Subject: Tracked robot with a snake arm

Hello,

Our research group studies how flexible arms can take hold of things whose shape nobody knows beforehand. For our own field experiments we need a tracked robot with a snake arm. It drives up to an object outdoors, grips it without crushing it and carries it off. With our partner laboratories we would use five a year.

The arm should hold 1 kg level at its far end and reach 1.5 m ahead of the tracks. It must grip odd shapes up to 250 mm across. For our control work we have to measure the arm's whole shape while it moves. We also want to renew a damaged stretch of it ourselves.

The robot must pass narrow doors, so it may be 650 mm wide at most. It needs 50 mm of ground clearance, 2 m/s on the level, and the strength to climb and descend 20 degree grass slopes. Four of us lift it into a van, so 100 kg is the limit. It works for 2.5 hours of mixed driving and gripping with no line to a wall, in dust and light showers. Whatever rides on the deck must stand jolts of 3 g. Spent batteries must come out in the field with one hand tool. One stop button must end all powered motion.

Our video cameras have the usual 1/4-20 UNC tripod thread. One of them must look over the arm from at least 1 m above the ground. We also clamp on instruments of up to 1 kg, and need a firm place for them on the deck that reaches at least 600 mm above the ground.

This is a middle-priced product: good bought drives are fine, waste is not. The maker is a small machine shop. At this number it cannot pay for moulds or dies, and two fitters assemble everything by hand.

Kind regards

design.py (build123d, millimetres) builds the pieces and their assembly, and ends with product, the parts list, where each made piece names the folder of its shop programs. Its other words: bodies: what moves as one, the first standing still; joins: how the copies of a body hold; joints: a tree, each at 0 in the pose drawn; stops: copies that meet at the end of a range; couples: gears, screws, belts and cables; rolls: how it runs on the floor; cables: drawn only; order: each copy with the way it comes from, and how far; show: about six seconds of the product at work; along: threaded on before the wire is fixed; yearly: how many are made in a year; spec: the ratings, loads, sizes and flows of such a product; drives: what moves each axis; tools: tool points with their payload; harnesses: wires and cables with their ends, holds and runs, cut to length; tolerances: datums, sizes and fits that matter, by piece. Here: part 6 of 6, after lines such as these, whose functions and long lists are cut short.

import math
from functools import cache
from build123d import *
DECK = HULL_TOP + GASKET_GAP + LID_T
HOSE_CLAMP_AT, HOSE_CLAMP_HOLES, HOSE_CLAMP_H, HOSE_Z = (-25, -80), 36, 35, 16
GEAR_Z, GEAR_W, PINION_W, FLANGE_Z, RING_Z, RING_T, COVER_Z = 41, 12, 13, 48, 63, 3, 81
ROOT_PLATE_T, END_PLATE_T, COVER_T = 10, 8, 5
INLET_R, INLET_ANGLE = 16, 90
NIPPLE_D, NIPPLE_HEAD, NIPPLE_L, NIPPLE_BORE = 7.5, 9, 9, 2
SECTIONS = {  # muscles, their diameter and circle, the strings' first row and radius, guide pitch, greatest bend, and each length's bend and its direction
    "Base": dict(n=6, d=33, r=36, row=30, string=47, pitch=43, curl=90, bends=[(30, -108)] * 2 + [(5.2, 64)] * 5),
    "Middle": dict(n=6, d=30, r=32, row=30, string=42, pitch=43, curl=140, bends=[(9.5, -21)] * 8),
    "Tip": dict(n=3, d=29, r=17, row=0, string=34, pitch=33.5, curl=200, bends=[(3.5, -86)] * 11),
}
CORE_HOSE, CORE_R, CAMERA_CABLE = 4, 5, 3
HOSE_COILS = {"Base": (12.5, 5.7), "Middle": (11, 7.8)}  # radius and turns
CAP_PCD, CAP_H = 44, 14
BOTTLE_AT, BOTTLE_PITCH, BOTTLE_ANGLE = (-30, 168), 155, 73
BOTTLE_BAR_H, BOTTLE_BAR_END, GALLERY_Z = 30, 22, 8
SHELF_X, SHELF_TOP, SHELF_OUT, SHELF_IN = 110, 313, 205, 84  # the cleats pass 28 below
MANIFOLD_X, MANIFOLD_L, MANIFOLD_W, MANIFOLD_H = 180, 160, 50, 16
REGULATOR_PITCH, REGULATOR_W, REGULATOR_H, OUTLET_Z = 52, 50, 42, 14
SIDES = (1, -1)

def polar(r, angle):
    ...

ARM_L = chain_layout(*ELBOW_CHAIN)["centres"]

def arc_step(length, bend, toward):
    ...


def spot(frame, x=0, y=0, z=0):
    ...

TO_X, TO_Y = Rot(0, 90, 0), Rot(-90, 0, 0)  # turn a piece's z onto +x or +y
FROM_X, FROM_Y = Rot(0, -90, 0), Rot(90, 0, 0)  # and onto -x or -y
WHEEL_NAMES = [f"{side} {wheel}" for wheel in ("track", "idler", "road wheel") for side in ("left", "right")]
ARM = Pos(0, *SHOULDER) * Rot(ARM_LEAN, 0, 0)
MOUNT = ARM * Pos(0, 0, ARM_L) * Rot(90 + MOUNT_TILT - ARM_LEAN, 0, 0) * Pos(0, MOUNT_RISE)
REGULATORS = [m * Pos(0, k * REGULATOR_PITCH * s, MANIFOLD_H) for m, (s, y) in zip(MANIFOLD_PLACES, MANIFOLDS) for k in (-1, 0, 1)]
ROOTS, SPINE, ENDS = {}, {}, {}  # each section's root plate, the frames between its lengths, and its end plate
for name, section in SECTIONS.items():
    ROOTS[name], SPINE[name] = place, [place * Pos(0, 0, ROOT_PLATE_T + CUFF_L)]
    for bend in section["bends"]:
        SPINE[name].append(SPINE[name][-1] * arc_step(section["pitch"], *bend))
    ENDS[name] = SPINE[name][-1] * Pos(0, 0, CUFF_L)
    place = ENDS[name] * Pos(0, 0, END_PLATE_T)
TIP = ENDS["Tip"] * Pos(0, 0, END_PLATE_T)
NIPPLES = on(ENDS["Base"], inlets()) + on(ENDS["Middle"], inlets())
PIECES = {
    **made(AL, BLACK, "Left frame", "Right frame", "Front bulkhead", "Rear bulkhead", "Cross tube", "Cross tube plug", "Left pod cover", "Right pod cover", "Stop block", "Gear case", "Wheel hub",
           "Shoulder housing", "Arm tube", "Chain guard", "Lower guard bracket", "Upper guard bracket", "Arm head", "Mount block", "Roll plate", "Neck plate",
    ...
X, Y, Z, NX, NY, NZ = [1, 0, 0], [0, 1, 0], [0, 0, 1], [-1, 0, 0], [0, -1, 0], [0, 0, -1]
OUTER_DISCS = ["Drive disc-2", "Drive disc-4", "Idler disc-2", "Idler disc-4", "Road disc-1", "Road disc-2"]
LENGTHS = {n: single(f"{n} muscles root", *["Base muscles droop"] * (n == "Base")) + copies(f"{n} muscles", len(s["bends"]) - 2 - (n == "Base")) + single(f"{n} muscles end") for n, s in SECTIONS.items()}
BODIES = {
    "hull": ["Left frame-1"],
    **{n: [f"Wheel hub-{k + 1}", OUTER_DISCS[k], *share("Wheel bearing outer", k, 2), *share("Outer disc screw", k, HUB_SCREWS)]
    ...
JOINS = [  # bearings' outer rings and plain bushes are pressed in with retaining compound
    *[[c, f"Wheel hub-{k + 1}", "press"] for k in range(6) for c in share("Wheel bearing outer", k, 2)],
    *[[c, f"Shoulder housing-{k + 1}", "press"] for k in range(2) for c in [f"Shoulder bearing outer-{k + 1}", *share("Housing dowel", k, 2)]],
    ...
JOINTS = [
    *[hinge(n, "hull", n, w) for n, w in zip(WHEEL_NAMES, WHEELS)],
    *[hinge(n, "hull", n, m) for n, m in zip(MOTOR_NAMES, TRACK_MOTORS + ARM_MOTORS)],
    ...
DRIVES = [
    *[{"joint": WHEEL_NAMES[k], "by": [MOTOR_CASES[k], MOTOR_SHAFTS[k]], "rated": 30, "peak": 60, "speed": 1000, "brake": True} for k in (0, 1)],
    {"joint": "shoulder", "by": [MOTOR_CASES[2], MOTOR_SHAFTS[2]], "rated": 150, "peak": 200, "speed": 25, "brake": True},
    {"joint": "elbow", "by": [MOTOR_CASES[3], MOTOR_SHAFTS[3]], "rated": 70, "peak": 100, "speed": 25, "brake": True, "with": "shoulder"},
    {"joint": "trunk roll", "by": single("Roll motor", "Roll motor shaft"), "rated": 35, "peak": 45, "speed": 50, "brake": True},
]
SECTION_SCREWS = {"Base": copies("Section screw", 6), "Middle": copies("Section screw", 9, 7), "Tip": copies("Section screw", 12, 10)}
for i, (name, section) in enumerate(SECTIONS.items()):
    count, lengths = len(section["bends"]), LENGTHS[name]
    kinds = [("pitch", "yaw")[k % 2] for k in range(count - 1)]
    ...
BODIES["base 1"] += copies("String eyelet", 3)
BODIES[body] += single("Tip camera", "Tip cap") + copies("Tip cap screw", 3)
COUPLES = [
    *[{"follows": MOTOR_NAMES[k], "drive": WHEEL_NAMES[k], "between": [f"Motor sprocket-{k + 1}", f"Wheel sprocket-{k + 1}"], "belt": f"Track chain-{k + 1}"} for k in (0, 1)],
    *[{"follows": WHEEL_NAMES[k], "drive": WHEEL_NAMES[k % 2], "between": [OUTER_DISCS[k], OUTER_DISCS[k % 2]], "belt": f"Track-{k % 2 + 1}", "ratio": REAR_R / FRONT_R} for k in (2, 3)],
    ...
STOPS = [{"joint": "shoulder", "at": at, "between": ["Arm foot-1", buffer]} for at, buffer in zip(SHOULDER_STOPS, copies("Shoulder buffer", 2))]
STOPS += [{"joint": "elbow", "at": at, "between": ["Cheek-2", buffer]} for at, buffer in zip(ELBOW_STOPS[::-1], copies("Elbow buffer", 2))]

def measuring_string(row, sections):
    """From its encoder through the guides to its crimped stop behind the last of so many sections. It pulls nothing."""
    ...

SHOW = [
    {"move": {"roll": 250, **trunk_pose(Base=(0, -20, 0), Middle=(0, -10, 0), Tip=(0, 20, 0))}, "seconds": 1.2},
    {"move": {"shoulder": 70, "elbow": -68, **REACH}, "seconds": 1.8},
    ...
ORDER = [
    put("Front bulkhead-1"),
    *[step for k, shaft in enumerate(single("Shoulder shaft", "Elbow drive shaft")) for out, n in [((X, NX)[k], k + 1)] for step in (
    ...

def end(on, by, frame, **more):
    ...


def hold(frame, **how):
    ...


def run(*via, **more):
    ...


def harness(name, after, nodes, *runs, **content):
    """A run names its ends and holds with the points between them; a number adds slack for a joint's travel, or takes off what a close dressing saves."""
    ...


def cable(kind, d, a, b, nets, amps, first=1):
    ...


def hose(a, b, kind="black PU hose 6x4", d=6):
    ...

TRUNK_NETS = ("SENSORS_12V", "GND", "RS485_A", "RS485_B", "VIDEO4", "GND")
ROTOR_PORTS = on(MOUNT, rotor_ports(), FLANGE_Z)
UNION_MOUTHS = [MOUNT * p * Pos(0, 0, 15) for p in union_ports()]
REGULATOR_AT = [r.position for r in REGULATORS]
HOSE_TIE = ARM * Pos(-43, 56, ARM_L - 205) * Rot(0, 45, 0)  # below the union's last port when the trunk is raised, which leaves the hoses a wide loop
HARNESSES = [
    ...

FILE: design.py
    harness("Channel hoses", "Elbow chain-1", {
        **{f"r{k + 1}": end(f"Regulator fitting-{k + 1}", "fitting", r * Pos(-REGULATOR_W / 2 - 15, 0, OUTLET_Z) * FROM_X) for k, r in enumerate(REGULATORS)},
        **{f"u{k + 1}": end(f"Union fitting-{k + 1}", "fitting", mouth) for k, mouth in enumerate(UNION_MOUTHS)},
        "near": hold(Pos(88, 62, 312) * TO_Y), "far rear": hold(Pos(-88, 220, 310) * TO_Y), "far": hold(Pos(-50, 10, 262) * Rot(0, 0, 25) * TO_Y), "all": hold(Pos(HOSE_CLAMP_AT[0], -55, DECK + HOSE_Z) * TO_Y),
        "block": hold(Pos(*HOSE_CLAMP_AT, DECK + HOSE_Z) * TO_Y, by="Hose block-1"), "arm": hold(HOSE_TIE, tie="Chain guard-1"), "fan": hold(HOSE_TIE * Pos(0, 0, 15), tie="Chain guard-1")},
        *[run(f"r{k + 1}", (106, REGULATOR_AT[k].Y - 14, SHELF_TOP + 21), "near") for k in range(3)], *[run(f"r{k + 1}", (-100, REGULATOR_AT[k].Y - 20, SHELF_TOP + 18), "far rear") for k in range(6, 9)],
        *[run(f"r{k + 1}", (-85, REGULATOR_AT[k].Y, SHELF_TOP + 6), "far") for k in range(3, 6)],
        run("far rear", (-74, 90, 272), "far", "all", "block", 105, (-35, -185, 258), (-80, -270, 305), (-135, -300, 375), (-140, -295, 440), (-90, -285, 497), "arm", "fan", cover="sleeve"),
        run("near", (52, 8, 290), (0, -12, 260), "all", cover="sleeve"),
        *[run("fan", 16 + 2 * (k % 5) - 6 * (k // 5), spot(ARM, 36 - 12 * (k // 5), 34 + 9 * (k % 5) + 4 * (k // 5), ARM_L - 80), spot(Pos(0, 0, -14) * mouth, z=28), f"u{k + 1}") for k, mouth in enumerate(UNION_MOUTHS)],
        cables=[hose(f"r{k + 1}", f"u{k % 3 * 3 + k // 3 + 1}") for k in range(9)]),  # each manifold feeds one section, the near one the base
]


def coil(name, r, turns, start):
    """Points of a helix round the core of a section."""
    s, count, points = SECTIONS[name], round(6 * turns), []
    for n in range(count + 1):
        k, part = divmod(0.25 + (len(s["bends"]) - 0.8) * n / count, 1)
        bend, toward = s["bends"][int(k)]
        points.append(spot(SPINE[name][int(k)] * arc_step(part * s["pitch"], part * bend, toward), *polar(r * (0.7 if n == 0 else 1), start + 60 * n)))
    return points


def core_hose(n, k):
    """To channel k of section n. The core bushes grip it, and it lies between them in coils that follow each section's stretch."""
    (before, name), angle, nipple, via = list(SECTIONS)[n - 1:n + 1], INLET_ANGLE + 120 * k + 60 * n, 3 * n - 3 + (k + n - 1) % 3, ["rotor"]
    nodes = {"rotor": end("Union rotor-1", "fitting", ROTOR_PORTS[3 * k + n], after="@encoders"),
             "end": end(f"Inlet nipple-{nipple + 1}", "fitting", NIPPLES[nipple] * Pos(0, 0, -NIPPLE_L) * Rot(180, 0, 0))}
    for bush, section in enumerate(list(SECTIONS)[:n], 1):
        nodes[section] = hold(ROOTS[section] * Pos(*polar(CORE_R, angle - 30), 1), by=f"Core bush-{bush}")
        via += [section, *coil(section, *HOSE_COILS[section], angle)]
    return harness(f"{name} hose {k + 1}", SECTION_SCREWS[before][-1], nodes, run(*via, "end"), cables=[hose("rotor", "end", "black coiled PU hose 4x2.5", CORE_HOSE)])


def tip_camera_cable():
    """Its cores are wound on a rubber cord, so it grows with the trunk. It lies on the axis: within the hoses' coils, then between the tip's three muscles, tacked with silicone."""
    nodes = {"rotor": end("Union rotor-1", "lead", MOUNT * Pos(-4, 0, FLANGE_Z), after="@encoders"), "end": end("Tip camera-1", "solder", TIP * Rot(180, 0, 0), pitch=0.8),
             **{name: hold(ROOTS[name] * Pos(0, 0, 1), by=bush) for name, bush in zip(SECTIONS, ("Core bush-1", "Core bush-2", "String bush-7"))},
             **{f"tack {k}": hold(SPINE["Tip"][k], by="glue", on=LENGTHS["Tip"][k]) for k in (3, 6, 9)}}
    via = ["rotor", "Base", *map(spot, SPINE["Base"][1:-1]), "Middle", *map(spot, SPINE["Middle"][1:-1]), "Tip", "tack 3", "tack 6", "tack 9", "end"]
    return harness("Tip camera cable", "Tip camera-1", nodes, run(*via),
                   cables=[cable("black elastic 4x0.05 robot cable, stretches 70 %", CAMERA_CABLE, "rotor", "end", TRUNK_NETS[:2] + TRUNK_NETS[4:], (0.05, 0.05, 0.01, 0.01))])


HARNESSES += [core_hose(n, k) for n in (1, 2) for k in range(3)] + [tip_camera_cable()]

product = {
    "name": "Tracked robot with a pneumatic snake arm (V on a TALON base)",
    "yearly": 5,
    "pieces": PIECES,
    "bodies": BODIES,
    "joins": JOINS,
    "joints": JOINTS,
    "stops": STOPS,
    "couples": COUPLES,
    "drives": DRIVES,
    "rolls": {"along": NY, "wheels": [[WHEEL_NAMES[k], OUTER_DISCS[k]] for k in (0, 1)]},
    "tools": [{"on": "Tip cap-1", "at": spot(TIP, z=CAP_H), "payload_kg": 1}],  # held level, it stretches the trunk by a fifth; at full stretch it is carried hanging down
    "cables": [measuring_string(row, sections) for row in range(3) for sections in (1, 2, 3)],
    "harnesses": HARNESSES,
    "order": ORDER,
    "show": SHOW,
    "tolerances": {
        "together": [["Front bulkhead", "Shoulder housing"], ["Mount block", "Roll plate"], ["Roll plate", "Gear case"]],  # mandrels line up their bores while the dowel holes are reamed
        "Bottle block": {"features": [{"at": [x, 12, GALLERY_Z], "place": 0.1, "ra": 1.6} for x in (-BOTTLE_BAR_END, BOTTLE_PITCH + BOTTLE_BAR_END)]},  # the end ports' rings seal on these faces
        "Manifold": {"features": [{"at": [12, s * MANIFOLD_L / 2, MANIFOLD_H / 2], "place": 0.1, "ra": 1.6} for s in SIDES]},
    },
    "spec": {
        "grams": 72000,
        "volts": 36, "watts": 250, "run_hours": 2.5, "use": "vehicle, outdoor",
        "loads": [{"in": "Manifold-1", "bar": 9}, {"in": "Bottle block-1", "bar": 55}, {"in": "Lid-1", "bar": 0.03}],  # the closed hull bears only what warming adds to its air
        "flows": [{"of": "air", "bar": 8.3, "in": spot(ROOTS[n], *polar(INLET_R, INLET_ANGLE), -8), "out": spot(ROOTS[n], *polar(s["r"], 120), ROOT_PLATE_T + 12), "bore": 2} for n, s in SECTIONS.items()],
    },
}
